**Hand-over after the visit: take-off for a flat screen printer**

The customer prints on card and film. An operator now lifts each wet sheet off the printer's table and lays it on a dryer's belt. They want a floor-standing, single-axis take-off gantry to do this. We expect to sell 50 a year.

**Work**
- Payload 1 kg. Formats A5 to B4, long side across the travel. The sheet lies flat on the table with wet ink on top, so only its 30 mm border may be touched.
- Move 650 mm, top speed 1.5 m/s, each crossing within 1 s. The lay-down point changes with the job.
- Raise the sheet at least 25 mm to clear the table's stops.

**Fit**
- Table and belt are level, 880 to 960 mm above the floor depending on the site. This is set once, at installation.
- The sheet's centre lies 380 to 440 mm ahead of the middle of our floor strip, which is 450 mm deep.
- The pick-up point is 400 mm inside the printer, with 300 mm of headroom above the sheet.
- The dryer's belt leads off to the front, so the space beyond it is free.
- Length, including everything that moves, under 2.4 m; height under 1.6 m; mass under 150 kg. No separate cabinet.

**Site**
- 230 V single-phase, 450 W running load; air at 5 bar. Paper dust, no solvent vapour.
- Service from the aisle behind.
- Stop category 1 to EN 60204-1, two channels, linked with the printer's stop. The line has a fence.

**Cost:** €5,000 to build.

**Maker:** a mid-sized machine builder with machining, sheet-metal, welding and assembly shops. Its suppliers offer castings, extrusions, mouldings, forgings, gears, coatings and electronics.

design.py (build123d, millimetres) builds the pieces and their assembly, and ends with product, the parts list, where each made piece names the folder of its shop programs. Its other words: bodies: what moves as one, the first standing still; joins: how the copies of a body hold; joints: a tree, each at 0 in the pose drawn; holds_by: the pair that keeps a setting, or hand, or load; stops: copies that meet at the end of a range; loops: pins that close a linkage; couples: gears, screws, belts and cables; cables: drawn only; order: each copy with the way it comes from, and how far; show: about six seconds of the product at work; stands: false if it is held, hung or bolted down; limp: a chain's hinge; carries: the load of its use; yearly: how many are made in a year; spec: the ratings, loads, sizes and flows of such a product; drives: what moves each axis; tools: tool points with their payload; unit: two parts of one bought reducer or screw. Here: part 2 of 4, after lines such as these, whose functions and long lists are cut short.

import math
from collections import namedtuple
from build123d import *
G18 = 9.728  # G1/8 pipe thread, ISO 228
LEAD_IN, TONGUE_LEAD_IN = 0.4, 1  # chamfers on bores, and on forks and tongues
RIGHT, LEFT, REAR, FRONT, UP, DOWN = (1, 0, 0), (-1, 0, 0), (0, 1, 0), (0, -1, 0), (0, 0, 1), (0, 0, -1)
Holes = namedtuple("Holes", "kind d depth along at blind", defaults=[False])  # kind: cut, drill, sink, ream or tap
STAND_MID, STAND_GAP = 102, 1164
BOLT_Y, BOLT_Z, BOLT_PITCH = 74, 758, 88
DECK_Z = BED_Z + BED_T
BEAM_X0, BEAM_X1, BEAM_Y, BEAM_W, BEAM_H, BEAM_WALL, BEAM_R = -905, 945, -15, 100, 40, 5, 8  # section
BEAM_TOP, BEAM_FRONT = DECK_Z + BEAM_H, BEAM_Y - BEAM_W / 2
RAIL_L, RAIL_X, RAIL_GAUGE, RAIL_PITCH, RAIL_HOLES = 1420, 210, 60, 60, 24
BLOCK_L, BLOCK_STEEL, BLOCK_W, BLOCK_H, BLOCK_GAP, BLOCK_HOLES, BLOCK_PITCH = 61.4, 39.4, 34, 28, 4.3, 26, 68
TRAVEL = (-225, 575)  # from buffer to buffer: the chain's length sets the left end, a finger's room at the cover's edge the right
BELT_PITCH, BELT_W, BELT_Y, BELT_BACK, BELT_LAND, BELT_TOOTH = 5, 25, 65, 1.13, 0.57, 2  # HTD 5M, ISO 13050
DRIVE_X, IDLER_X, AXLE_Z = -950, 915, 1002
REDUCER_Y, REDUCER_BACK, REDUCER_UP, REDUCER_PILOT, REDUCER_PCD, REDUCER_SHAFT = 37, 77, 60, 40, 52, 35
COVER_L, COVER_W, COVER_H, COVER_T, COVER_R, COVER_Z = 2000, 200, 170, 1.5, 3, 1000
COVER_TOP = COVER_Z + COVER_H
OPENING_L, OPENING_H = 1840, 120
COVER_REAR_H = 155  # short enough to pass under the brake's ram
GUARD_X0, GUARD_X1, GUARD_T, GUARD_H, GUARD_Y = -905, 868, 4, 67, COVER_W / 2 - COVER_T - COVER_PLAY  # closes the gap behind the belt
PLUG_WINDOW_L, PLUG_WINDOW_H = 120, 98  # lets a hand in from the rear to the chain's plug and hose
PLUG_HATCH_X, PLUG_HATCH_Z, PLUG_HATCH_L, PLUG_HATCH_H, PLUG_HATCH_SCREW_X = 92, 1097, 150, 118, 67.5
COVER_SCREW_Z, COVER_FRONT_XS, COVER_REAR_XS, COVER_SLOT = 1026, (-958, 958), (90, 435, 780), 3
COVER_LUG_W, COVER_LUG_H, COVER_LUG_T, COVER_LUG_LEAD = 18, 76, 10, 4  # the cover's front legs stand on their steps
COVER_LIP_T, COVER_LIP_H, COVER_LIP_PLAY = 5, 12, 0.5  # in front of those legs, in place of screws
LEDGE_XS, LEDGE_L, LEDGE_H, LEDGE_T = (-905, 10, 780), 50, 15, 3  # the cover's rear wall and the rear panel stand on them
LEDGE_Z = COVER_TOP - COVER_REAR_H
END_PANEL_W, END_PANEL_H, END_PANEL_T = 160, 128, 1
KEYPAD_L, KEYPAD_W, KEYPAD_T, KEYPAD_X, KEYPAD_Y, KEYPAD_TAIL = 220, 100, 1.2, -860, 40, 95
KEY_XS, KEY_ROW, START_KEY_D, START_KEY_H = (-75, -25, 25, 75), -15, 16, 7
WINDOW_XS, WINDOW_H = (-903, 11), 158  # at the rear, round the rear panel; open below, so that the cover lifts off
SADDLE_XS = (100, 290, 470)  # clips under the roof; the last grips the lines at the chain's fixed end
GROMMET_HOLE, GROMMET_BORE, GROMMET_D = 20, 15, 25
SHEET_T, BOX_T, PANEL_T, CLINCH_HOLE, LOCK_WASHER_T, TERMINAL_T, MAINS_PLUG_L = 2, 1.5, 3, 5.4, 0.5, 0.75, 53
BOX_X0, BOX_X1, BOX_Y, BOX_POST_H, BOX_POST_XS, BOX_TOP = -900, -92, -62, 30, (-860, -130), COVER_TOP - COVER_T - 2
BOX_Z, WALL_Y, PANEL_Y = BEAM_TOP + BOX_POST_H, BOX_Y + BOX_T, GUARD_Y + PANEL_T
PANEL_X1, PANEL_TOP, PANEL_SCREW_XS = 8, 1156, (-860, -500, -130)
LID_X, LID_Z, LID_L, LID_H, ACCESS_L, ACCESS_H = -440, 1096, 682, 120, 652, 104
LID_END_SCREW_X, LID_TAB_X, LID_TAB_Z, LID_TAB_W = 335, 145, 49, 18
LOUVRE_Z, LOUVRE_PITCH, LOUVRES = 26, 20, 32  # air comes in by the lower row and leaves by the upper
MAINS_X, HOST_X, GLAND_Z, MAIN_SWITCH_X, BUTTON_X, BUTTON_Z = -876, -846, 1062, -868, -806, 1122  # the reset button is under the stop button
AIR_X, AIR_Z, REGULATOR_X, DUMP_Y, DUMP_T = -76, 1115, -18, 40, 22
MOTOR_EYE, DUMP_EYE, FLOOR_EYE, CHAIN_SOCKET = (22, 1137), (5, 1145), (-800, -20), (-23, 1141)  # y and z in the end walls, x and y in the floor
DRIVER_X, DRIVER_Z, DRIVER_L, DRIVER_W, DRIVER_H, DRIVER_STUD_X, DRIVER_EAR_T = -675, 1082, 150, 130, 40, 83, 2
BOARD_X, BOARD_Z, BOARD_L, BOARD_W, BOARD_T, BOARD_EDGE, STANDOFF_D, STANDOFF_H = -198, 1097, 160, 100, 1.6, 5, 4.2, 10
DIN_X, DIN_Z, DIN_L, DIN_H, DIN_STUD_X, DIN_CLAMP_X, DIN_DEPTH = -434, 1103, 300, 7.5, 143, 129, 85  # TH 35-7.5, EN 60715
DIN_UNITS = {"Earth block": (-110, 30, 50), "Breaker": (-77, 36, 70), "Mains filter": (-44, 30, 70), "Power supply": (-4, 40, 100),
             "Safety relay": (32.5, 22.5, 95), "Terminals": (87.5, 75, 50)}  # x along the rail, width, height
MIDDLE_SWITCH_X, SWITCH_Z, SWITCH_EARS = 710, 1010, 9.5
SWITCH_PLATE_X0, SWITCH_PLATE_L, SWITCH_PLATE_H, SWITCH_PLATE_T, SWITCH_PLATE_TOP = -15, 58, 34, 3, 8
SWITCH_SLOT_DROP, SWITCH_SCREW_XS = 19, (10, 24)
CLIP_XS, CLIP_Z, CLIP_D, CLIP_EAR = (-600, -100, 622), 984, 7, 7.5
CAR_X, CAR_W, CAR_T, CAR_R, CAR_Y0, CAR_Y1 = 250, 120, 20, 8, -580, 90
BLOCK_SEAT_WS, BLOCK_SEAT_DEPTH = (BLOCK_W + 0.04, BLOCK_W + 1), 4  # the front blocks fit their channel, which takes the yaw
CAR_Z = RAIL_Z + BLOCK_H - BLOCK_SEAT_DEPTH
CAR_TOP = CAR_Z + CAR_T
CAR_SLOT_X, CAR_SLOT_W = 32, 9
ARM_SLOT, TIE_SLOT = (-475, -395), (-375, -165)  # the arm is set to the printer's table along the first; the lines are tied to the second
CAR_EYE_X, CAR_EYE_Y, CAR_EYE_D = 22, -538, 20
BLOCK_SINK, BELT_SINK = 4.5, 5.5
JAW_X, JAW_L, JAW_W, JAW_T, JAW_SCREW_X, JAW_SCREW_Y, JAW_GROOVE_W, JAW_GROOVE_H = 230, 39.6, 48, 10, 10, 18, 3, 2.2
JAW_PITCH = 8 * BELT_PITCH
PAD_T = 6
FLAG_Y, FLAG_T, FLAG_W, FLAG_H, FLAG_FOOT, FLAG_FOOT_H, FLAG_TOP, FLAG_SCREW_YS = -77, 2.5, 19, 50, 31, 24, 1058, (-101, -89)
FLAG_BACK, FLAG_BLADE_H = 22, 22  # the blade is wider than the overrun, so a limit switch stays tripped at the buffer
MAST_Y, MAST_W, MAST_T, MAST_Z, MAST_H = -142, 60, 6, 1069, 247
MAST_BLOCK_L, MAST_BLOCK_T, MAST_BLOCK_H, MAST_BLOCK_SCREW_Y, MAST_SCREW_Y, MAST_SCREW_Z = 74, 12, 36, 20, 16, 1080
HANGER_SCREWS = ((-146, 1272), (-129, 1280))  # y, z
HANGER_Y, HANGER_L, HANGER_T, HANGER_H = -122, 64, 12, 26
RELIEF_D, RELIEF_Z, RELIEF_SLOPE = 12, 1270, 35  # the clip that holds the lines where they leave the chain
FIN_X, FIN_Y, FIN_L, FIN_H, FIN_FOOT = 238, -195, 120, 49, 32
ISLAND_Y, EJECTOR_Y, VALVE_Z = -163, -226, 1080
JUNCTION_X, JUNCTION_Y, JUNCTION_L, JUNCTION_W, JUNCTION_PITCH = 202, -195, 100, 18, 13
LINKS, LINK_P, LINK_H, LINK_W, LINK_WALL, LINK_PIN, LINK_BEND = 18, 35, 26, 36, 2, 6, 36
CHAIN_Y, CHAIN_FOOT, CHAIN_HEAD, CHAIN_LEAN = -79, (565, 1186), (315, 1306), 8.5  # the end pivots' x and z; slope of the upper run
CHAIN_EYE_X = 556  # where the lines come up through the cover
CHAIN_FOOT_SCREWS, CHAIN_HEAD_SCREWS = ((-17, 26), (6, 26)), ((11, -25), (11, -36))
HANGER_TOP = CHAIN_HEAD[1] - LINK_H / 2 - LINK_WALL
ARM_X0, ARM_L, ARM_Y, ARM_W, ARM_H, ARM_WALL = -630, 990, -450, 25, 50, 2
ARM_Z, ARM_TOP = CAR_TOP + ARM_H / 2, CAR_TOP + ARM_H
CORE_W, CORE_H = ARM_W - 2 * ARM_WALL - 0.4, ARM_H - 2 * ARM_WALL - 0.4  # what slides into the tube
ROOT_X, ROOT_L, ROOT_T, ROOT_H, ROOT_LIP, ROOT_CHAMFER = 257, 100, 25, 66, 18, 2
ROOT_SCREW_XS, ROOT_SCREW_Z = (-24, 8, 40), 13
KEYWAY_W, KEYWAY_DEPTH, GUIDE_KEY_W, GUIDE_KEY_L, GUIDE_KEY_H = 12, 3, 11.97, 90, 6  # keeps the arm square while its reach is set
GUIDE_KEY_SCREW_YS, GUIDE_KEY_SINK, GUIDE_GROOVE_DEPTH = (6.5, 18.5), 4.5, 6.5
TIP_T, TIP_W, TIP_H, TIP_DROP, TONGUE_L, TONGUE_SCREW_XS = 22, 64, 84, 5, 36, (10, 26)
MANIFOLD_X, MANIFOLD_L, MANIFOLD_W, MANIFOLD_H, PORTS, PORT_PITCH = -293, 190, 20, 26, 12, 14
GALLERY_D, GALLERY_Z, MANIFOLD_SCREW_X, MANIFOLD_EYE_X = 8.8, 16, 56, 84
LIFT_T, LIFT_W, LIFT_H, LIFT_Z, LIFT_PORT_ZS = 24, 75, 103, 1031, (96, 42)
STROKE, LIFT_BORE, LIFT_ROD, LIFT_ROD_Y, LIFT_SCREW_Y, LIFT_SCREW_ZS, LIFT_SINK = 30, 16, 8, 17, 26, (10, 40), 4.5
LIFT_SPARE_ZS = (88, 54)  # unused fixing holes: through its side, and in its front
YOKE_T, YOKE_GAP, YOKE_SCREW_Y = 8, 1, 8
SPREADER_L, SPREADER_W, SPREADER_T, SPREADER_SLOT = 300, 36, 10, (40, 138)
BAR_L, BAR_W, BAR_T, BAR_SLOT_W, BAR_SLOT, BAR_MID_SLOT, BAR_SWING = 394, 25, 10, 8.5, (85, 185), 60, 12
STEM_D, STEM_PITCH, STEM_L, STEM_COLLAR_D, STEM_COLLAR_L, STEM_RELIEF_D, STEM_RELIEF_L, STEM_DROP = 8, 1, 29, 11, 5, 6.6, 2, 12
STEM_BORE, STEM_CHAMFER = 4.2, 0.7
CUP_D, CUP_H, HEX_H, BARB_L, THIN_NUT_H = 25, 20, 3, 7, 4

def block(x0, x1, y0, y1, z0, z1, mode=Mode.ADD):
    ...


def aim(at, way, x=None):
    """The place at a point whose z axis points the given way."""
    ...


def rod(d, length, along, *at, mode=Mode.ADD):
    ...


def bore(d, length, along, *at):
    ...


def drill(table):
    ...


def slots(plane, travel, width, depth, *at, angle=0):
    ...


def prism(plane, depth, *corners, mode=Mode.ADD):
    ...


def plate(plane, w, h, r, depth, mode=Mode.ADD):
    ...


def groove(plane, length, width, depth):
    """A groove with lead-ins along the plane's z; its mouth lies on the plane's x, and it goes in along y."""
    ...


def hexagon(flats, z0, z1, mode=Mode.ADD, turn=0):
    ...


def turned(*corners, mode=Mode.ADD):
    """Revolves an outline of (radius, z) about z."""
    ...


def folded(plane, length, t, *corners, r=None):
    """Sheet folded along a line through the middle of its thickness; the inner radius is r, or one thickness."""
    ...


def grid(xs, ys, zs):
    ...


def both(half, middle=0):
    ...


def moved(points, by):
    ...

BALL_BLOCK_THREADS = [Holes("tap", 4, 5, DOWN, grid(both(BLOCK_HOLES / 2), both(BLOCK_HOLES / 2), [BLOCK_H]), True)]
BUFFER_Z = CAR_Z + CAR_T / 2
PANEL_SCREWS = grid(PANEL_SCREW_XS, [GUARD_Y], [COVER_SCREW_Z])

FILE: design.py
def make_cover_ledge():
    with BuildPart() as p:
        plate(Plane.XZ.shift_origin((0, 0, -LEDGE_H / 2)), LEDGE_L, LEDGE_H, 2, -LEDGE_T)
    return p.part


# Cover

CHAIN_NUTS = [(CHAIN_FOOT[0] + x, CHAIN_Y + y, COVER_H) for x, y in CHAIN_FOOT_SCREWS]
PLUG_HATCH_SCREWS = grid(both(PLUG_HATCH_SCREW_X, PLUG_HATCH_X), [COVER_W / 2], [PLUG_HATCH_Z])
CLIP_STUDS = grid(SADDLE_XS, [CHAIN_Y + RELIEF_D / 2 + CLIP_EAR], [COVER_TOP])
EARTH_STUDS = {  # the head's place, the way it points, and the sheet's thickness; the cover's lies under the keypad
    "Cover": ((-790, 10, COVER_TOP), DOWN, COVER_T),
    "Shelf": ((-560, 60, BOX_Z), UP, BOX_T),
    "Louvre panel": ((-560, PANEL_Y + BOX_T, LID_Z), FRONT, BOX_T),
}


def stud_hole(name, origin):
    head, way, sheet = EARTH_STUDS[name]
    bore(4, sheet, way, Vector(head) - origin)


def make_cover():
    y, top, screw_z = (COVER_W - COVER_T) / 2, COVER_H - COVER_T / 2, COVER_SCREW_Z - COVER_Z
    with BuildPart() as p:
        folded(Plane.YZ.offset(-COVER_L / 2), COVER_L, COVER_T, (-y, 0), (-y, top), (y, top), (y, COVER_H - COVER_REAR_H), r=COVER_R)
        block(*both(OPENING_L / 2), -COVER_W, 0, 0, OPENING_H, Mode.SUBTRACT)
        block(*WINDOW_XS, 0, COVER_W, 0, WINDOW_H, Mode.SUBTRACT)
        slots(Plane.XZ.offset(-COVER_W / 2), COVER_SLOT, 5, COVER_T, *[(x, screw_z) for x in COVER_REAR_XS])
        window = Plane.XZ.shift_origin((PLUG_HATCH_X, 0, PLUG_HATCH_Z - COVER_Z)).offset(-COVER_W / 2)
        plate(window, PLUG_WINDOW_L, PLUG_WINDOW_H, 8, COVER_T, Mode.SUBTRACT)
        bore(CLINCH_HOLE, COVER_T, FRONT, *moved(PLUG_HATCH_SCREWS, (0, 0, -COVER_Z)))
        bore(4, COVER_T, DOWN, *moved(CLIP_STUDS, (0, 0, -COVER_Z)))
        stud_hole("Cover", (0, 0, COVER_Z))
        bore(GROMMET_HOLE, COVER_T, DOWN, (CHAIN_EYE_X, CHAIN_Y, COVER_H))
        bore(CLINCH_HOLE, COVER_T, DOWN, *CHAIN_NUTS)
        slots(Plane.XY.offset(COVER_H), 16, 6, -COVER_T, (KEYPAD_X + KEYPAD_TAIL, KEYPAD_Y), angle=90)
    return p.part


def make_plug_hatch():
    with BuildPart() as p:
        plate(Plane.XZ, PLUG_HATCH_L, PLUG_HATCH_H, 3, -COVER_T)
        bore(4.5, COVER_T, REAR, *grid(both(PLUG_HATCH_SCREW_X), [0], [0]))
    return p.part


def make_cover_end():
    with BuildPart() as p:
        block(*both(COVER_T / 2), *both(COVER_W / 2 - COVER_T), 0, COVER_H - COVER_T)
        fillet(p.edges().filter_by(Axis.X).group_by(Axis.Z)[-1], COVER_R)
    return p.part


def make_end_panel():
    with BuildPart() as p:
        plate(Plane.YZ, END_PANEL_W, END_PANEL_H, 4, END_PANEL_T)
    return p.part


def make_keypad():
    with BuildPart() as p:
        plate(Plane.XY, KEYPAD_L, KEYPAD_W, 8, KEYPAD_T)
        keys = grid(KEY_XS, [KEY_ROW], [KEYPAD_T])  # two jog keys, stop and start
        rod(24, 0.6, UP, *keys)
        rod(START_KEY_D, START_KEY_H, UP, keys[-1])
        fillet(p.edges().group_by(Axis.Z)[-1], 2)
    return p.part


def make_cover_lug():
    """The cover's front leg drops into its groove."""
    step, back, lip = COVER_Z - DECK_Z, COVER_LUG_W - COVER_T, -COVER_T - COVER_LIP_PLAY
    with BuildPart() as p:
        prism(Plane.YZ.offset(-COVER_LUG_T / 2), COVER_LUG_T, (-COVER_T, 0), (back, 0), (back, COVER_LUG_H), (COVER_LUG_LEAD, COVER_LUG_H),
              (0, COVER_LUG_H - 2 * COVER_LUG_LEAD), (0, step), (lip, step), (lip, step + COVER_LIP_H), (lip - COVER_LIP_T, step + COVER_LIP_H),
              (lip - COVER_LIP_T, step - COVER_LIP_T))
    return p.part


# Electrics

BOX_AT, LID_AT = Vector(BOX_X0, BOX_Y, BOX_Z), Vector(LID_X, PANEL_Y, LID_Z)
DRIVER_AT, DIN_AT = Vector(DRIVER_X, WALL_Y, DRIVER_Z), Vector(DIN_X, WALL_Y, DIN_Z)
BOARD = aim((BOARD_X, BOX_Y + STANDOFF_H, BOARD_Z), REAR, RIGHT)
BOARD_HOLES = grid((BOARD_EDGE - BOARD_L / 2, 0, BOARD_L / 2 - BOARD_EDGE), both(BOARD_W / 2 - BOARD_EDGE), [0])
STANDOFFS = [(BOARD_X + x, BOX_Y, BOARD_Z - y) for x, y, _ in BOARD_HOLES]
DRIVER_STUDS, DIN_STUDS = grid(both(DRIVER_STUD_X, DRIVER_X), [BOX_Y], [DRIVER_Z]), grid(both(DIN_STUD_X, DIN_X), [BOX_Y], [DIN_Z])
BOX_SCREWS = grid(BOX_POST_XS, [BEAM_Y], [BOX_Z])
LID_TABS = grid(both(LID_TAB_X), [0], both(LID_TAB_Z))
LID_SCREWS = LID_TABS + grid(both(LID_END_SCREW_X), [0], [0])
DUMP_AT, DUMP_SCREWS = Vector(BOX_X1, DUMP_Y, AIR_Z), [(0, -11, 7), (0, 11, -7)]


def make_shelf():
    """The box's floor, which parts the wiring from the belt, and its front wall, which carries the units."""
    m = BOX_T / 2
    with BuildPart() as p:
        folded(Plane.YZ, BOX_X1 - BOX_X0, BOX_T, (GUARD_Y - BOX_Y, m), (m, m), (m, BOX_TOP - BOX_Z))
        bore(6.6, BOX_T, UP, *moved(BOX_SCREWS, -BOX_AT))
        bore(GROMMET_HOLE, BOX_T, UP, Vector(*FLOOR_EYE, BOX_Z) - BOX_AT)
        bore(4, BOX_T, REAR, *moved(DRIVER_STUDS + DIN_STUDS, -BOX_AT))
        bore(STANDOFF_D, BOX_T, REAR, *moved(STANDOFFS, -BOX_AT))
        stud_hole("Shelf", BOX_AT)
    return p.part


def end_wall(*holes):
    """An end of the box with holes of (diameter, y, z)."""
    with BuildPart() as p:
        block(0, BOX_T, BOX_T, GUARD_Y - BOX_Y, BOX_T, BOX_TOP - BOX_Z)
        fillet(p.edges().filter_by(Axis.X).group_by(Axis.Z)[0].sort_by(Axis.Y)[0], 2)
        for d, y, z in holes:
            bore(d, BOX_T, RIGHT, (0, y - BOX_Y, z - BOX_Z))
    return p.part


def make_mains_guard():
    return end_wall((GROMMET_HOLE, *MOTOR_EYE))


def make_socket_wall():
    return end_wall((GROMMET_HOLE, *DUMP_EYE), (16.2, *CHAIN_SOCKET), *[(CLINCH_HOLE, y, z) for _, y, z in moved(DUMP_SCREWS, DUMP_AT)])


def make_louvre_panel():
    """The box's lid."""
    louvres = [(LOUVRE_PITCH * (k - (LOUVRES - 1) / 2), z) for k in range(LOUVRES) for z in both(LOUVRE_Z)]
    with BuildPart() as p:
        plate(Plane.XZ, LID_L, LID_H, 3, -BOX_T)
        slots(Plane.XZ, 20, 4, -BOX_T, *louvres, angle=90)
        bore(5, BOX_T, REAR, *LID_SCREWS)
        stud_hole("Louvre panel", LID_AT)
    return p.part


REGULATOR_THREADS = [Holes("tap", 4, 8, REAR, grid(both(13), [0], [0]))]
MAIN_SWITCH_DEPTH, MAIN_SWITCH_PLATE_T = 29.6, 5
MAIN_SWITCH_THREADS = [Holes("tap", 4, 8, DOWN, grid(both(18), both(18), [-PANEL_T]))]
GLAND_SEATS = grid((MAINS_X, HOST_X), [PANEL_Y], [GLAND_Z])
MAIN_SWITCH_AT, BUTTON_AT, RESET_AT = Vector(MAIN_SWITCH_X, PANEL_Y, BUTTON_Z), Vector(BUTTON_X, PANEL_Y, BUTTON_Z), Vector(BUTTON_X, PANEL_Y, GLAND_Z)
AIR_AT, REGULATOR_AT = Vector(AIR_X, PANEL_Y, AIR_Z), Vector(REGULATOR_X, PANEL_Y, AIR_Z)
MAIN_SWITCH_SCREWS = moved([(x, 0, y) for x, y, _ in MAIN_SWITCH_THREADS[0].at], MAIN_SWITCH_AT)


def make_rear_panel():
    """Welded to the box's floor and ends, which back the stop button; its origin is the middle of the lid."""
    with BuildPart() as p:
        block(BOX_X0 - LID_X, PANEL_X1 - LID_X, -PANEL_T, 0, LEDGE_Z - LID_Z, PANEL_TOP - LID_Z)
        fillet(p.edges().filter_by(Axis.Y), 3)
        plate(Plane.XZ, ACCESS_L, ACCESS_H, 3, PANEL_T, Mode.SUBTRACT)
        rod(LID_TAB_W, PANEL_T, FRONT, *LID_TABS)
        bore(CLINCH_HOLE, PANEL_T, FRONT, *LID_SCREWS)
        bore(16.2, PANEL_T, FRONT, *moved(GLAND_SEATS, -LID_AT))  # M16 glands
        bore(22.3, PANEL_T, FRONT, BUTTON_AT - LID_AT, RESET_AT - LID_AT)  # IEC 60947-5-1
        bore(10, PANEL_T, FRONT, MAIN_SWITCH_AT - LID_AT)
        bore(GROMMET_HOLE, PANEL_T, FRONT, AIR_AT - LID_AT)
        bore(4.5, PANEL_T, FRONT, *moved(MAIN_SWITCH_SCREWS + moved(REGULATOR_THREADS[0].at, REGULATOR_AT), -LID_AT))
        bore(5.5, PANEL_T, REAR, *moved(PANEL_SCREWS, -LID_AT))
    return p.part


def make_box_post():
    with BuildPart() as p:
        hexagon(8, 0, BOX_POST_H)
        rod(5, 8, DOWN, (0, 0, 0))
        bore(5, 10, DOWN, (0, 0, BOX_POST_H))
    return p.part


DRIVER_SOCKET_XS = {"encoder": -62, "motor": -38, "mains": -14, "earth": 10, "stop": 34, "control": 58}


def make_servo_driver():
    with BuildPart() as p:
        block(*both(DRIVER_L / 2), 0, DRIVER_W, *both(DRIVER_H / 2))
        with Locations(*grid([0], range(10, 60, 7), [DRIVER_H / 2])):  # heat sink
            Box(DRIVER_L, 4, 36, mode=Mode.SUBTRACT)
        with Locations(*grid(DRIVER_SOCKET_XS.values(), [DRIVER_W], [0])):  # keyed plugs, and the earth terminal
            Box(20, 28, 14)
        block(*both(DRIVER_STUD_X + 7), 0, DRIVER_EAR_T, *both(DRIVER_H / 2))
        bore(4.5, DRIVER_EAR_T, REAR, *grid(both(DRIVER_STUD_X), [0], [0]))
    return p.part


def make_control_board():
    with BuildPart() as p:
        block(*both(BOARD_L / 2), *both(BOARD_W / 2), 0, BOARD_T)
        bore(3.2, BOARD_T, UP, *BOARD_HOLES)
    return p.part


def make_din_rail():
    half = [(13.5, 0), (13.5, DIN_H - 1), (17.5, DIN_H - 1), (17.5, DIN_H), (12.5, DIN_H), (12.5, 1)]
    with BuildPart() as p:
        prism(Plane.YZ.offset(-DIN_L / 2), DIN_L, *half, *[(-y, z) for y, z in reversed(half)])
        bore(4.5, 1, UP, *grid(both(DIN_STUD_X), [0], [0]))
    return p.part


def din_clip(width, depth):
    block(*both(width / 2), *both(depth / 2), -4, 44)
    block(*both(width / 2), -17.5, 17.5, -1, 0, Mode.SUBTRACT)  # hooks under the rail's lips
    block(*both(width / 2), -16, 16, -4, 0, Mode.SUBTRACT)


def make_din_unit(name):
    _, width, height = DIN_UNITS[name]
    with BuildPart() as p:
        din_clip(width, DIN_DEPTH)
        block(*both(width / 2), -22.5, 22.5, 44, height)
        bore(5, 4, DOWN, *grid(both(width / 4), both(33), [44]))  # terminal screws
    return p.part


def make_end_clamp():
    with BuildPart() as p:
        din_clip(8, 50)
    return p.part


def make_ring_terminal():
    with BuildPart() as p:
        rod(8, TERMINAL_T, UP, (0, 0, 0))
        block(0, 6.8, -1.4, 1.4, 0, TERMINAL_T)
        rod(3.3, 4.8, RIGHT, (6.2, 0, 1.7))
        bore(1.8, 4.8, RIGHT, (6.2, 0, 1.7))
        bore(4.3, TERMINAL_T, UP, (0, 0, 0))
    return p.part


def make_terminal_sleeve():
    with BuildPart() as p:
        rod(4.3, 10, RIGHT, (7, 0, 1.7))
        bore(3.36, 10, RIGHT, (7, 0, 1.7))
    return p.part


def make_toothed_washer():
    with BuildPart() as p:
        with BuildSketch():
            Circle(4)
            Circle(2.15, mode=Mode.SUBTRACT)
            with PolarLocations(4, 8):
                Rectangle(1.8, 1.2, mode=Mode.SUBTRACT)
        extrude(amount=LOCK_WASHER_T)
    return p.part


def make_gland():
    with BuildPart() as p:
        hexagon(19, 1, 5.5)
        rod(16, 22, UP, (0, 0, -7))
        bore(10.8, 22, UP, (0, 0, -7))
        bore(13.2, 10, UP, (0, 0, 5.5))
    return p.part


def make_gland_seal():
    with BuildPart() as p:
        turned((5, 5.5), (6.55, 5.5), (6.55, 16), (5.6, 21.4), (5, 21.4))
        turned((8.1, 0), (9.5, 0), (9.5, 1), (8.1, 1))  # the ring under the hexagon, squeezed
    return p.part


def make_gland_dome():
    with BuildPart() as p:
        rod(18.2, 16.5, UP, (0, 0, 6.5))
        fillet(p.edges().sort_by(Axis.Z)[-1], 3)
        hexagon(19, 6.5, 14.7)
        turned((0, 6.5), (8.05, 6.5), (8.05, 15.4), (6.6, 16.2), (5.7, 21.4), (5.7, 23), (0, 23), mode=Mode.SUBTRACT)
    return p.part


def make_gland_nut():
    with BuildPart() as p:
        hexagon(22, -SHEET_T - 5, -SHEET_T)
        bore(16, 5, DOWN, (0, 0, -SHEET_T))
    return p.part


def make_stop_button():
    with BuildPart() as p:
        turned((0, -13), (11, -13), (11, 0), (14.75, 0), (14.75, 11), (9.15, 11), (9.15, 5), (0, 5))
    return p.part


def make_stop_head():
    with BuildPart() as p:
        turned((0, 10.2), (9, 10.2), (9, 20), (20, 20), (20, 39), (0, 39))
        fillet(p.edges().sort_by(Axis.Z)[-1], 9.5)
    return p.part


def make_stop_nut():
    with BuildPart() as p:
        with BuildSketch(Plane.XY.offset(-SHEET_T)):
            Circle(14.5)
            Circle(11, mode=Mode.SUBTRACT)
            with PolarLocations(14.5, 12):
                Circle(1.45, mode=Mode.SUBTRACT)
        extrude(amount=-6)
    return p.part


def make_stop_contacts():
    with BuildPart() as p:
        plate(Plane.XY.offset(-19), 29.5, 29.5, 2, 6)
        with Locations(*grid(both(5), [0], [-33])):
            Box(9.7, 38, 28)
    return p.part


def make_reset_button():
    with BuildPart() as p:
        turned((0, -13), (11, -13), (11, 0), (14.75, 0), (14.75, 11), (11.5, 11), (11.5, 10), (0, 10))
    return p.part


def make_main_switch():
    with BuildPart() as p:
        plate(Plane.XY.offset(-PANEL_T), 43, 43, 3, -MAIN_SWITCH_DEPTH)
        rod(8, PANEL_T, DOWN, (0, 0, 0))
        drill(MAIN_SWITCH_THREADS)
    return p.part


def make_main_switch_handle():
    with BuildPart() as p:
        plate(Plane.XY, 48, 48, 3, MAIN_SWITCH_PLATE_T)
        rod(29, 8, UP, (0, 0, MAIN_SWITCH_PLATE_T))
        plate(Plane.XY.offset(MAIN_SWITCH_PLATE_T), 8, 36, 2, 20)
        bore(6, 8, RIGHT, (-4, 10, 19))  # for a padlock
        bore(4.5, MAIN_SWITCH_PLATE_T, UP, *moved(MAIN_SWITCH_THREADS[0].at, (0, 0, PANEL_T)))
    return p.part


SOCKET_BACK, SOCKET_THREAD, PLUG_GRIP, PLUG_END = -BOX_T - 12, 10, 6, 43  # GX16, from the wall's outer face


def make_chain_socket():
    with BuildPart() as p:
        turned((0, SOCKET_BACK), (6, SOCKET_BACK), (6, -BOX_T - 2.5), (9.5, -BOX_T - 2.5), (9.5, -BOX_T), (8, -BOX_T), (8, SOCKET_THREAD), (0, SOCKET_THREAD))
    return p.part


def make_chain_plug():
    with BuildPart() as p:
        turned((8, SOCKET_THREAD - PLUG_GRIP), (9.5, SOCKET_THREAD - PLUG_GRIP), (9.5, 14), (8.5, 14), (8.5, 33), (5.5, PLUG_END), (0, PLUG_END),
               (0, SOCKET_THREAD), (8, SOCKET_THREAD))
    return p.part


DUMP_PORTS, DUMP_COIL = grid([DUMP_T / 2], both(30), [0]), (DUMP_T / 2, -11, 30)


def make_dump_valve():
    with BuildPart() as p:
        block(0, DUMP_T, -18, 18, -13, 13)
        block(0, DUMP_T, -11, 11, 13, 41)  # coil
        rod(12, 60, REAR, DUMP_PORTS[0])  # push-in ports
        rod(10, 14, DOWN, (DUMP_T / 2, 0, -13))  # silencer
        bore(4.5, DUMP_T, RIGHT, *DUMP_SCREWS)
    return p.part


def make_regulator():
    with BuildPart() as p:
        plate(Plane((0, 20, -15)), 40, 40, 3, 30)
        rod(28, 30, UP, (0, 20, 15))  # knob
        rod(32, 60, DOWN, (0, 20, -15))  # filter bowl
        rod(10, 12, DOWN, (0, 20, -75))
        rod(14, 14, LEFT, (-20, 26, 0))  # push-in outlet
        bore(13.2, 11, LEFT, (20, 26, 0))  # G1/4 inlet
        drill(REGULATOR_THREADS)
    return p.part


def make_host_plug():
    with BuildPart() as p:
        turned((0, 0), (5, 0), (6, -10), (11, -16), (11, -40), (13, -40), (13, -55), (10, -55), (10, -45), (0, -45))
    return p.part


def make_mains_plug():
    with BuildPart() as p:
        with BuildSketch(Plane.XY.offset(21.5)):
            Circle(19.75)
        with BuildSketch(Plane.XY.offset(46)):
            RectangleRounded(25, 19, 6)
        loft()
        turned((0, 0), (18.4, 0), (18.4, 17.5), (19.75, 17.5), (19.75, 21.5), (5.5, 21.5), (5.5, MAINS_PLUG_L), (0, MAINS_PLUG_L))  # CEE 7/7
        for side in (1, -1):
            block(-4.5, 4.5, side * 15.2, side * 20, 0, 17.5, Mode.SUBTRACT)
    return p.part


def make_mains_pins():
    with BuildPart() as p:
        rod(4.8, 19, DOWN, *grid(both(9.5), [0], [0]))
        for side in (1, -1):  # earth strips
            block(-2.5, 2.5, side * 15.2, side * 16, 1, 17.5)
    return p.part


SWITCH_PLATE_HOLES = [Holes("tap", 3, SWITCH_PLATE_T, REAR, grid(both(SWITCH_EARS), [-SWITCH_PLATE_T], [0]))]


def make_switch_plate():
    middle = (SWITCH_PLATE_X0 + SWITCH_PLATE_L / 2, 0, SWITCH_PLATE_TOP - SWITCH_PLATE_H / 2)
    with BuildPart() as p:
        plate(Plane.XZ.shift_origin(middle), SWITCH_PLATE_L, SWITCH_PLATE_H, 3, SWITCH_PLATE_T)
        slots(Plane.XZ, 34, 4.5, SWITCH_PLATE_T, (sum(SWITCH_SCREW_XS) / 2, -SWITCH_SLOT_DROP))
        drill(SWITCH_PLATE_HOLES)
    return p.part


def make_slot_switch():
    beam = FLAG_Y - BEAM_FRONT + SWITCH_PLATE_T
    with BuildPart() as p:
        block(-13, 13, -3, 0, -4, 4)
        block(-5, 5, beam - 6.5, 0, -12, 8)
        block(-5, 5, *both(2.5, beam), -4, 8, Mode.SUBTRACT)
        bore(3.2, 3, FRONT, *grid(both(SWITCH_EARS), [0], [0]))
    return p.part


def make_cable_clip(d):
    middle, ear = (0, -5, d / 2 + 1.2), d / 2 + CLIP_EAR
    with BuildPart() as p:
        rod(d + 2.4, 10, REAR, middle)
        block(0, ear + 5, -5, 5, 0, 2.4)
        bore(d, 10, REAR, middle)
        bore(4.4, 2.4, UP, (ear, 0, 0))
    return p.part


# Carriage

BLOCK_SCREWS = [(x + dx, BEAM_Y + y + dy, CAR_T) for x, y, _ in grid(both(BLOCK_PITCH / 2), both(RAIL_GAUGE / 2), [0])
                for dx, dy, _ in BALL_BLOCK_THREADS[0].at]
BLOCK_SEATS = list(zip(both(RAIL_GAUGE / 2, BEAM_Y), BLOCK_SEAT_WS))
# Two screws hold each clamp to the pad, and their heads find the carriage plate; two more go through the plate
PAD_SCREWS, PAD_HOLES = ([(x + side * hand * JAW_SCREW_X, side * JAW_SCREW_Y, 0) for x in both(JAW_PITCH / 2) for side in (1, -1)] for hand in (1, -1))
PAD_HEADS, BELT_SCREWS = (moved(holes, (JAW_X - CAR_X, BELT_Y, CAR_T)) for holes in (PAD_SCREWS, PAD_HOLES))
GUIDE_GROOVE = (ARM_SLOT[0] - ROOT_T / 2, ARM_SLOT[1] - ROOT_T / 2 + GUIDE_KEY_L)
MAST_BLOCK_SCREWS = grid([(CAR_W - MAST_BLOCK_T) / 2], both(MAST_BLOCK_SCREW_Y, MAST_Y), [CAR_T])
FIN_FOOT_HOLES = grid([22], both(50), [0])
FIN_SCREWS = moved(FIN_FOOT_HOLES, (FIN_X - CAR_X, FIN_Y, CAR_T))
JUNCTION_EARS = both(JUNCTION_L / 2 - 6)
JUNCTION_SCREWS = grid([JUNCTION_X - CAR_X], [JUNCTION_Y + y for y in JUNCTION_EARS], [CAR_T])
FLAG_SCREWS = grid([CAR_W / 2], FLAG_SCREW_YS, [CAR_T / 2])
CAR_HOLES = [
    Holes("drill", 4.5, CAR_T, DOWN, BLOCK_SCREWS),
    Holes("sink", 8, BLOCK_SINK, DOWN, BLOCK_SCREWS, True),
    Holes("drill", 5.5, CAR_T, DOWN, BELT_SCREWS + MAST_BLOCK_SCREWS),
    Holes("sink", 10, BELT_SINK, DOWN, BELT_SCREWS, True),
    Holes("drill", 9, CAR_T, DOWN, PAD_HEADS),
    Holes("tap", 4, 11, DOWN, FIN_SCREWS + JUNCTION_SCREWS, True),
    Holes("tap", 3, 8, LEFT, FLAG_SCREWS, True),
]


def make_carriage_plate():
    with BuildPart() as p:
        block(*both(CAR_W / 2), CAR_Y0, CAR_Y1, 0, CAR_T)
        bore(CAR_EYE_D, CAR_T, UP, (CAR_EYE_X, CAR_EYE_Y, 0))
        chamfer(p.edges().filter_by(GeomType.CIRCLE), LEAD_IN)
        fillet([edge for edge in p.edges().filter_by(Axis.Z) if abs(edge.center().X) > CAR_W / 2 - 1], CAR_R)
        for y0, y1 in (ARM_SLOT, TIE_SLOT):
            slots(Plane.XY, y1 - y0, CAR_SLOT_W, CAR_T, *[(x, (y0 + y1) / 2) for x in both(CAR_SLOT_X)], angle=90)
        slots(Plane.XY.offset(CAR_T), GUIDE_GROOVE[1] - GUIDE_GROOVE[0], KEYWAY_W, -GUIDE_GROOVE_DEPTH, (0, sum(GUIDE_GROOVE) / 2), angle=90)
        for y, width in BLOCK_SEATS:
            groove(Plane.YZ.shift_origin((0, y, 0)).offset(-CAR_W / 2), CAR_W, width, BLOCK_SEAT_DEPTH)
        drill(CAR_HOLES)
    return p.part


BELT_PAD_HOLES = [Holes("drill", 5.5, PAD_T, UP, PAD_SCREWS + PAD_HOLES)]


def make_belt_pad():
    with BuildPart() as p:
        plate(Plane.XY, 2 * JAW_PITCH, JAW_W, 2, PAD_T)
        drill(BELT_PAD_HOLES)
    return p.part


JAW_GROOVE_XS = [BELT_PITCH * (k + 0.5) - JAW_PITCH / 2 for k in range(JAW_PITCH // BELT_PITCH)]
JAW_HOLES = [Holes("tap", 5, JAW_T, DOWN, grid(both(JAW_SCREW_X), both(JAW_SCREW_Y), [0]))]


def make_belt_clamp():
    with BuildPart() as p:
        block(*both(JAW_L / 2), *both(JAW_W / 2), -JAW_T, 0)
        slots(Plane.XY, BELT_W, JAW_GROOVE_W, -JAW_GROOVE_H, *[(x, 0) for x in JAW_GROOVE_XS], angle=90)
        drill(JAW_HOLES)
    return p.part


def make_flag():
    m = FLAG_T / 2
    with BuildPart() as p:
        folded(Plane.XY.offset(-FLAG_FOOT_H), FLAG_FOOT_H, FLAG_T, (m, -FLAG_FOOT), (m, 0), (FLAG_W, 0))
        block(6.5, FLAG_W, -m, m, -FLAG_H, -FLAG_FOOT_H)
        block(-FLAG_BACK, FLAG_W, -m, m, -FLAG_H, FLAG_BLADE_H - FLAG_H)
        bore(3.4, FLAG_T, RIGHT, *[(0, y - FLAG_Y, BUFFER_Z - FLAG_TOP) for y in FLAG_SCREW_YS])
    return p.part


MAST_BLOCK_HOLES = [
    Holes("tap", 5, MAST_BLOCK_T, LEFT, grid([0], both(MAST_SCREW_Y), [MAST_SCREW_Z - CAR_TOP])),
    Holes("tap", 5, 13, UP, grid([-MAST_BLOCK_T / 2], both(MAST_BLOCK_SCREW_Y), [0]), True),
]


def make_mast_block():
    with BuildPart() as p:
        block(-MAST_BLOCK_T, 0, *both(MAST_BLOCK_L / 2), 0, MAST_BLOCK_H)
        drill(MAST_BLOCK_HOLES)
    return p.part


def make_mast():
    with BuildPart() as p:
        plate(Plane.YZ.shift_origin((0, 0, MAST_H / 2)), MAST_W, MAST_H, 2, MAST_T)
        bore(5.5, MAST_T, RIGHT, *grid([0], both(MAST_SCREW_Y), [MAST_SCREW_Z - MAST_Z]))
        bore(4.5, MAST_T, RIGHT, *[(0, y - MAST_Y, z - MAST_Z) for y, z in HANGER_SCREWS])
    return p.part


HEAD_SCREWS = [(CHAIN_HEAD[0] - x, CHAIN_Y + y, HANGER_TOP) for x, y in CHAIN_HEAD_SCREWS]
HANGER_AT = Vector(CAR_X + CAR_W / 2, HANGER_Y, HANGER_TOP)
RELIEF_SCREW = (HANGER_AT.X - HANGER_T / 2, HANGER_Y + HANGER_L / 2, RELIEF_Z)
HANGER_HOLES = [
    Holes("tap", 4, HANGER_T, LEFT, moved([(HANGER_AT.X, y, z) for y, z in HANGER_SCREWS], -HANGER_AT)),
    Holes("tap", 4, 8, DOWN, moved(HEAD_SCREWS, -HANGER_AT), True),
    Holes("tap", 4, 8, FRONT, moved([RELIEF_SCREW], -HANGER_AT), True),
]


def make_chain_bracket():
    with BuildPart() as p:
        block(-HANGER_T, 0, *both(HANGER_L / 2), -HANGER_H, 0)
        drill(HANGER_HOLES)
    return p.part


VALVE_THREADS = [Holes("tap", 3, 6, RIGHT, grid([0], both(20), [0]))]


def make_valve_bracket():
    m = SHEET_T / 2
    with BuildPart() as p:
        folded(Plane.XZ.offset(-FIN_L / 2), FIN_L, SHEET_T, (FIN_FOOT, m), (m, m), (m, FIN_H))
        bore(4.5, SHEET_T, UP, *FIN_FOOT_HOLES)
        for y in (ISLAND_Y, EJECTOR_Y):
            bore(3.4, SHEET_T, RIGHT, *moved(VALVE_THREADS[0].at, (0, y - FIN_Y, VALVE_Z - CAR_TOP)))
    return p.part


ISLAND_T, EJECTOR_T, COIL_YS = 20, 16, (-16, 0, 16)
ISLAND_PORTS = {"supply": (14, -8), "lower": (14, 11), "raise": (0, 11), "vacuum": (-14, -8), "blow": (-14, 11)}
EJECTOR_PORTS = {"supply": (10, -8), "vacuum": (-16, -6), "blow": (16, 9)}
ISLAND_THREADS = VALVE_THREADS + [Holes("tap", 5, 6, LEFT, [(ISLAND_T, *p) for p in ISLAND_PORTS.values()])]
VACUUM_SWITCH_AT = (EJECTOR_T, -3, 8)
EJECTOR_THREADS = VALVE_THREADS + [Holes("tap", 5, 6, LEFT, [(EJECTOR_T, *p) for p in EJECTOR_PORTS.values()] + [VACUUM_SWITCH_AT])]


def make_valve_island():
    with BuildPart() as p:
        block(0, ISLAND_T, -25, 25, -18, 20)
        block(8, ISLAND_T, -25, 25, 1, 2, Mode.SUBTRACT)  # between its two valve slices
        for y in COIL_YS:  # a keyed socket for each coil
            block(2, 10, *both(5, y), 20, 26)
        drill(ISLAND_THREADS)
    return p.part


def make_ejector():
    with BuildPart() as p:
        block(0, EJECTOR_T, -25, 25, -16, 17)
        rod(12, 16, FRONT, (EJECTOR_T / 2, -25, 2))  # silencer
        drill(EJECTOR_THREADS)
    return p.part


def make_vacuum_switch():
    with BuildPart() as p:
        turned((0, -4), (2.5, -4), (2.5, 0), (6.5, 0), (6.5, 20), (3, 24), (0, 24))
    return p.part


JUNCTION_YS = [JUNCTION_PITCH * (k - 2.5) for k in range(6)]


def make_junction_box():
    with BuildPart() as p:
        plate(Plane.XY, JUNCTION_W, JUNCTION_L, 3, 12)
        rod(9, 6, UP, *grid([0], JUNCTION_YS, [12]))  # M8 sockets, IEC 61076-2-104
        bore(4.5, 12, UP, *grid([0], JUNCTION_EARS, [0]))
    return p.part


FITTING_H = 17


def make_fitting(tube, thread=5):
    r = max(tube / 2 + 2.5, thread / 2 + 1.5)
    with BuildPart() as p:
        rod(thread, 4 if thread == 5 else 6, DOWN, (0, 0, 0))
        hexagon(2 * r, 0, 4)
        turned((0, 4), (r - 0.2, 4), (r - 0.2, 14), (r - 1.5, 14), (r - 1.5, 15.5), (r, 15.5), (r, FITTING_H), (0, FITTING_H))
        bore(tube, 13, DOWN, (0, 0, FITTING_H))
        bore(2.5, 12, UP, (0, 0, -6))
    return p.part


# Cable chain

def chain_cheeks(x0, x1, eye=None, pin=None):
    """Two side plates from x0 to x1: their outer halves run on round an eye, their inner halves round a pin."""
    out, r = LINK_W / 2, LINK_H / 2
    for side in (1, -1):
        for y, thick, own, other in ((out, LINK_WALL, eye, pin), (out - LINK_WALL, 0.2, None, None), (out - LINK_WALL - 0.2, LINK_WALL, pin, eye)):
            ends = [x for x in (x0, x1, own) if x is not None]
            with BuildSketch(Plane.XZ.offset(side * y)) as leaf:
                with Locations(((min(ends) + max(ends)) / 2, 0)):
                    Rectangle(max(ends) - min(ends), LINK_H)
                for x in (eye, pin):
                    if x is not None:
                        with Locations((x, 0)):
                            Circle(r if x == own else r + 0.3, mode=Mode.ADD if x == own else Mode.SUBTRACT)
            extrude(leaf.sketch, amount=-side * thick)
    for side in (1, -1):
        if eye is not None:
            bore(LINK_PIN + 0.2, LINK_WALL, (0, -side, 0), (eye, side * out, 0))
        if pin is not None:
            rod(LINK_PIN, LINK_WALL + 0.2, (0, -side, 0), (pin, side * out, 0))


def make_chain_link():
    with BuildPart() as p:
        chain_cheeks(7, LINK_P - 7, eye=0, pin=LINK_P)
        with Locations(*grid([LINK_P / 2], [0], both((LINK_H - LINK_WALL) / 2))):  # crossbars
            Box(LINK_P - 16, LINK_W, LINK_WALL)
    return p.part


def make_chain_foot():
    floor = COVER_TOP - CHAIN_FOOT[1]
    with BuildPart() as p:
        chain_cheeks(-24, -7, pin=0)
        block(-24, 13, -LINK_W / 2, 33, floor, floor + LINK_WALL)
        block(-24, -22.5, *both(LINK_W / 2), floor, LINK_H / 2)
        block(-24, -8, *both(LINK_W / 2), LINK_H / 2 - LINK_WALL, LINK_H / 2)
        bore(GROMMET_D + 0.6, LINK_WALL, UP, (CHAIN_EYE_X - CHAIN_FOOT[0], 0, floor))
        bore(4.5, LINK_WALL, UP, *[(x, y, floor) for x, y in CHAIN_FOOT_SCREWS])
    return p.part


def make_chain_head():
    with BuildPart() as p:
        chain_cheeks(7, 26, eye=0)
        block(9, 26, -LINK_W, LINK_W / 2, LINK_H / 2, LINK_H / 2 + LINK_WALL)
        block(5.5, 26, -42, -LINK_W / 2 - 1, LINK_H / 2, LINK_H / 2 + LINK_WALL)  # ear
        block(8, 26, *both(LINK_W / 2), -LINK_H / 2, LINK_WALL - LINK_H / 2)
        bore(4.5, LINK_WALL, UP, *[(x, y, LINK_H / 2) for x, y in CHAIN_HEAD_SCREWS])
    return p.part

def chain_pivots(headings):
    points = [CHAIN_FOOT]
    for h in map(math.radians, headings):
        points.append((points[-1][0] + LINK_P * math.cos(h), points[-1][1] + LINK_P * math.sin(h)))
    return points


def chain_headings(travel):
    """The heading of each link: level up to link s, an even bend over w links, then straight to the carriage."""
    upper = 180 + CHAIN_LEAN * min(1 - travel / TRAVEL[0], 1)
    headings = lambda s, w: [upper * min(max((k - s) / w, 0), 1) for k in range(LINKS)]
    miss = lambda s, w: complex(*chain_pivots(headings(s, w))[-1]) - complex(CHAIN_HEAD[0] + travel, CHAIN_HEAD[1])
    s, w = 1.3 + travel / (2 * LINK_P), 7
    for _ in range(30):
        m = miss(s, w)
        a, b = (miss(s + 1e-4, w) - m) / 1e-4, (miss(s, w + 1e-4) - m) / 1e-4
        s, w = s - (m * b.conjugate()).imag / (a * b.conjugate()).imag, w - (m * a.conjugate()).imag / (b * a.conjugate()).imag
    return headings(s, w)


# Arm; y and z count from the middle of its tube

ROOT_SCREWS = grid(ROOT_SCREW_XS, [ARM_W / 2], both(ROOT_SCREW_Z))
TONGUE_SCREWS = grid(TONGUE_SCREW_XS, [ARM_W / 2], [0])
MANIFOLD_SCREW_XS = both(MANIFOLD_SCREW_X, MANIFOLD_X - ARM_X0)
ARM_HOLES = [
    Holes("drill", 6.6, ARM_W, FRONT, moved(ROOT_SCREWS, (ROOT_X - ARM_X0, 0, 0))),
    Holes("drill", 5.5, ARM_WALL, FRONT, TONGUE_SCREWS),
    Holes("drill", 4.5, ARM_WALL, DOWN, grid(MANIFOLD_SCREW_XS, [0], [ARM_H / 2])),
    Holes("drill", 10, ARM_WALL, UP, grid(MANIFOLD_SCREW_XS, [0], [-ARM_H / 2])),  # lets the driver in
]


def make_arm():
    with BuildPart() as p:
        block(0, ARM_L, *both(ARM_W / 2), *both(ARM_H / 2))
        block(0, ARM_L, *both(ARM_W / 2 - ARM_WALL), *both(ARM_H / 2 - ARM_WALL), Mode.SUBTRACT)
        drill(ARM_HOLES)
    return p.part


CORE_REAR = ARM_W / 2 - ARM_WALL  # the screws draw insert and tongue against the rear wall
INSERT_HOLES = [Holes("drill", 6.6, CORE_W, FRONT, grid(ROOT_SCREW_XS, [CORE_REAR], both(ROOT_SCREW_Z)))]


def make_arm_insert():
    with BuildPart() as p:
        block(*both(ROOT_L / 2), CORE_REAR - CORE_W, CORE_REAR, *both(CORE_H / 2))
        drill(INSERT_HOLES)
    return p.part


ROOT_UNDER_LIP = ARM_H / 2 + 0.2
ROOT_HOLES = [
    Holes("tap", 6, 13, FRONT, grid(ROOT_SCREW_XS, [0], both(ROOT_SCREW_Z)), True),
    Holes("tap", 8, 17, UP, grid(both(CAR_SLOT_X, CAR_X - ROOT_X), [-ROOT_T / 2], [-ARM_H / 2]), True),
    Holes("tap", 4, 9, UP, grid([CAR_X - ROOT_X], [y - ROOT_T for y in GUIDE_KEY_SCREW_YS], [KEYWAY_DEPTH - ARM_H / 2]), True),
]


def make_arm_clamp():
    foot, top = -ARM_H / 2, ROOT_H - ARM_H / 2
    with BuildPart() as p:
        prism(Plane.YZ.offset(-ROOT_L / 2), ROOT_L, (-ROOT_T, foot), (0, foot), (0, ROOT_UNDER_LIP), (ROOT_LIP, ROOT_UNDER_LIP), (ROOT_LIP, top),
              (-ROOT_T, top))
        chamfer(p.faces().sort_by(Axis.Y)[0].edges(), ROOT_CHAMFER)
        groove(Plane.XZ.shift_origin((CAR_X - ROOT_X, 0, foot)), ROOT_T, KEYWAY_W, KEYWAY_DEPTH)
        drill(ROOT_HOLES)
    return p.part


GUIDE_KEY_SCREWS = grid([0], GUIDE_KEY_SCREW_YS, [-GUIDE_KEY_H])
GUIDE_KEY_HOLES = [Holes("drill", 4.5, GUIDE_KEY_H + KEYWAY_DEPTH, UP, GUIDE_KEY_SCREWS), Holes("sink", 7.5, GUIDE_KEY_SINK, UP, GUIDE_KEY_SCREWS, True)]


def make_guide_key():
    """Its step sits in the arm clamp's keyway; its length runs under the arm, in the carriage plate's groove."""
    with BuildPart() as p:
        block(*both(GUIDE_KEY_W / 2), 0, GUIDE_KEY_L, -GUIDE_KEY_H, 0)
        block(*both(GUIDE_KEY_W / 2), 0, ROOT_T - 0.5, 0, KEYWAY_DEPTH)
        drill(GUIDE_KEY_HOLES)
    return p.part


TIP_HOLES = [
    Holes("tap", 4, 8, RIGHT, grid([-TIP_T], both(LIFT_SCREW_Y), [LIFT_Z + z - ARM_Z for z in LIFT_SCREW_ZS]), True),
    Holes("tap", 5, 11, FRONT, grid(TONGUE_SCREW_XS, [CORE_REAR], [0]), True),
]


def make_tip_block():
    with BuildPart() as p:
        block(-TIP_T, 0, *both(TIP_W / 2), *both(TIP_H / 2, -TIP_DROP))
        block(0, TONGUE_L, CORE_REAR - CORE_W, CORE_REAR, *both(CORE_H / 2))
        chamfer(p.edges().group_by(Axis.X)[-1], TONGUE_LEAD_IN)
        drill(TIP_HOLES)
    return p.part


PORT_XS = [PORT_PITCH * (k - (PORTS - 1) / 2) for k in range(PORTS)]
MANIFOLD_HOLES = [
    *[Holes("drill", GALLERY_D, MANIFOLD_L / 2 + 1, (-side, 0, 0), [(side * MANIFOLD_L / 2, 0, GALLERY_Z)], True) for side in (1, -1)],
    *[Holes("tap", G18, 9, (-side, 0, 0), [(side * MANIFOLD_L / 2, 0, GALLERY_Z)], True) for side in (1, -1)],
    Holes("tap", 5, 7, DOWN, grid(PORT_XS, [0], [MANIFOLD_H])),
    Holes("tap", 4, 7, UP, grid(both(MANIFOLD_SCREW_X), [0], [0]), True),
    Holes("drill", 4.5, MANIFOLD_W, REAR, grid(both(MANIFOLD_EYE_X), [-MANIFOLD_W / 2], [5.5])),  # for cable ties
]


def make_manifold():
    with BuildPart() as p:
        block(*both(MANIFOLD_L / 2), *both(MANIFOLD_W / 2), 0, MANIFOLD_H)
        drill(MANIFOLD_HOLES)
    return p.part


def make_barb():
    with BuildPart() as p:
        hexagon(7, 0, HEX_H)
        turned((0, -4), (2.5, -4), (2.5, 0), (1.6, HEX_H), (1.6, HEX_H + 4), (2, HEX_H + 4), (1.4, HEX_H + BARB_L), (0, HEX_H + BARB_L))
        bore(2, 20, UP, (0, 0, -4))
    return p.part


# Lift and gripper

PISTON_TOP, PISTON_H = 90, 10
REED_AT = [(1.5 - LIFT_T / 2, y, z) for y, z in ((6, 74), (-6, 44))]
LIFT_THREADS = [Holes("tap", 5, 5, REAR, grid([0], [-LIFT_W / 2], LIFT_PORT_ZS))]
YOKE_THREADS = [Holes("tap", 5, YOKE_T, UP, grid([0], both(YOKE_SCREW_Y), [-YOKE_GAP - YOKE_T]))]


def make_lift_cylinder():
    screws = grid([-LIFT_T / 2], both(LIFT_SCREW_Y), LIFT_SCREW_ZS)
    with BuildPart() as p:
        plate(Plane.XY, LIFT_T, LIFT_W, 2, LIFT_H)
        bore(LIFT_BORE, STROKE + PISTON_H, DOWN, *grid([0], both(LIFT_ROD_Y), [PISTON_TOP]))
        bore(LIFT_ROD + 0.06, PISTON_TOP, UP, *grid([0], both(LIFT_ROD_Y), [0]))
        bore(4.5, LIFT_T, RIGHT, *screws)
        bore(8, LIFT_SINK, RIGHT, *screws)
        bore(4.5, LIFT_T, LEFT, (LIFT_T / 2, 0, LIFT_SPARE_ZS[0]))
        bore(8, LIFT_SINK, LEFT, (LIFT_T / 2, 0, LIFT_SPARE_ZS[0]))
        bore(4, 6, REAR, (-LIFT_T / 4, -LIFT_W / 2, LIFT_SPARE_ZS[1]))
        bore(4, LIFT_H, UP, *[(x, y, 0) for x, y, _ in REED_AT])  # sensor grooves
        drill(LIFT_THREADS)
    return p.part


def make_lift_rods():
    with BuildPart() as p:
        plate(Plane.XY.offset(-YOKE_GAP - YOKE_T), LIFT_T - 4, LIFT_W - 3, 2, YOKE_T)
        rod(LIFT_ROD, PISTON_TOP, UP, *grid([0], both(LIFT_ROD_Y), [-YOKE_GAP]))
        rod(LIFT_BORE - 0.06, PISTON_H, DOWN, *grid([0], both(LIFT_ROD_Y), [PISTON_TOP]))
        drill(YOKE_THREADS)
    return p.part


def make_flow_control():
    with BuildPart() as p:
        turned((0, -4), (2.5, -4), (2.5, 0), (5.5, 0), (5.5, 14), (2, 14), (2, 17), (4, 17), (4, 21), (0, 21))
        rod(10, 19, RIGHT, (0, 0, 8))
        bore(4, 12, LEFT, (19, 0, 8))
    return p.part


REED_THREADS = [Holes("tap", 2, 4, RIGHT, [(-2, 0, 3)])]


def make_reed_switch():
    with BuildPart() as p:
        rod(4, 22, UP, (0, 0, 0))
        drill(REED_THREADS)
    return p.part


SPREADER_HOLES = [Holes("drill", 5.5, SPREADER_T, UP, grid([0], both(YOKE_SCREW_Y), [0]))]


def make_gripper_bar():
    with BuildPart() as p:
        plate(Plane.XY, SPREADER_L, SPREADER_W, 3, SPREADER_T)
        slots(Plane.XY, SPREADER_SLOT[1] - SPREADER_SLOT[0], BAR_SLOT_W, SPREADER_T, *[(x, 0) for x in both(sum(SPREADER_SLOT) / 2)])
        drill(SPREADER_HOLES)
    return p.part


def make_cup_bar():
    with BuildPart() as p:
        plate(Plane.XY, BAR_W, BAR_L, 5, BAR_T)
        slots(Plane.XY, BAR_SLOT[1] - BAR_SLOT[0], BAR_SLOT_W, BAR_T, *[(0, y) for y in both(sum(BAR_SLOT) / 2)], angle=90)
        slots(Plane.XY, 2 * BAR_MID_SLOT, BAR_SLOT_W, BAR_T, (0, 0), angle=90)
    return p.part


STEM_HOLES = [Holes("tap", 5, 6, UP, [(0, 0, 0)]), Holes("tap", 5, 6, DOWN, [(0, 0, STEM_L)])]


def make_cup_stem():
    r, neck, start = STEM_D / 2, STEM_RELIEF_D / 2, STEM_COLLAR_L + STEM_RELIEF_L
    with BuildPart() as p:
        turned((STEM_BORE / 2, 0), (STEM_COLLAR_D / 2, 0), (STEM_COLLAR_D / 2, STEM_COLLAR_L), (neck, STEM_COLLAR_L), (neck, start),
               (r, start), (r, STEM_L - STEM_CHAMFER), (r - STEM_CHAMFER, STEM_L), (STEM_BORE / 2, STEM_L))
        drill(STEM_HOLES)
    return p.part


def make_cup_spigot():
    with BuildPart() as p:
        hexagon(8, -HEX_H, 0)
        rod(5, 4.5, UP, (0, 0, 0))
        rod(5, 5, DOWN, (0, 0, -HEX_H))
        bore(2.2, 13, DOWN, (0, 0, 4.5))
    return p.part


def make_cup():
    r = CUP_D / 2
    with BuildPart() as p:
        with BuildSketch(Plane.XZ) as wall:
            Polygon((2.5, 0), (7, 0), (7, -4), (r, -9), (7.5, -14), (r, 0.6 - CUP_H), (r, -CUP_H), (r - 1, -CUP_H), (6, -14), (r - 1.8, -9), (6, -5),
                    (2.5, -5), align=None)
            fillet([v for v in wall.vertices() if -16 < v.Y < -8], 1.5)
        revolve(axis=Axis.Z)
    return p.part


def make_check_valve():
    with BuildPart() as p:
        hexagon(8, 0, 12)
        rod(3.4, BARB_L, UP, (0, 0, 12))
        bore(5, 6, UP, (0, 0, 0))
    return p.part


def make_tube_plug():
    with BuildPart() as p:
        turned((0, 0), (1.7, 0), (1.7, -6), (3.5, -6), (3.5, -14), (0, -14))
    return p.part


# Where each copy goes

def at(*points):
    return [Location(tuple(p)) for p in points]


def pointing(way, points, by=(0, 0, 0), x=None):
    """Places for screws and fittings, heads toward the given way."""
    return [aim(p, way, x) for p in moved(points, by)]


def on(frames, places):
    return [frame * place for frame in frames for place in places]


STANDS = [Location((STAND_MID + STAND_GAP / 2, 0, 0)), Location((STAND_MID - STAND_GAP / 2, 0, 0), (0, 0, 180))]
HEIGHT_BOLTS = grid([0], both(BOLT_Y), (BOLT_Z, BOLT_Z - BOLT_PITCH))
BEAM_AT, CAR_AT, ARM_AT = Vector(0, BEAM_Y, BEAM_TOP), Vector(CAR_X, 0, CAR_Z), Vector(ARM_X0, ARM_Y, ARM_Z)
REDUCER_AT = Vector(DRIVE_X, REDUCER_Y, AXLE_Z)
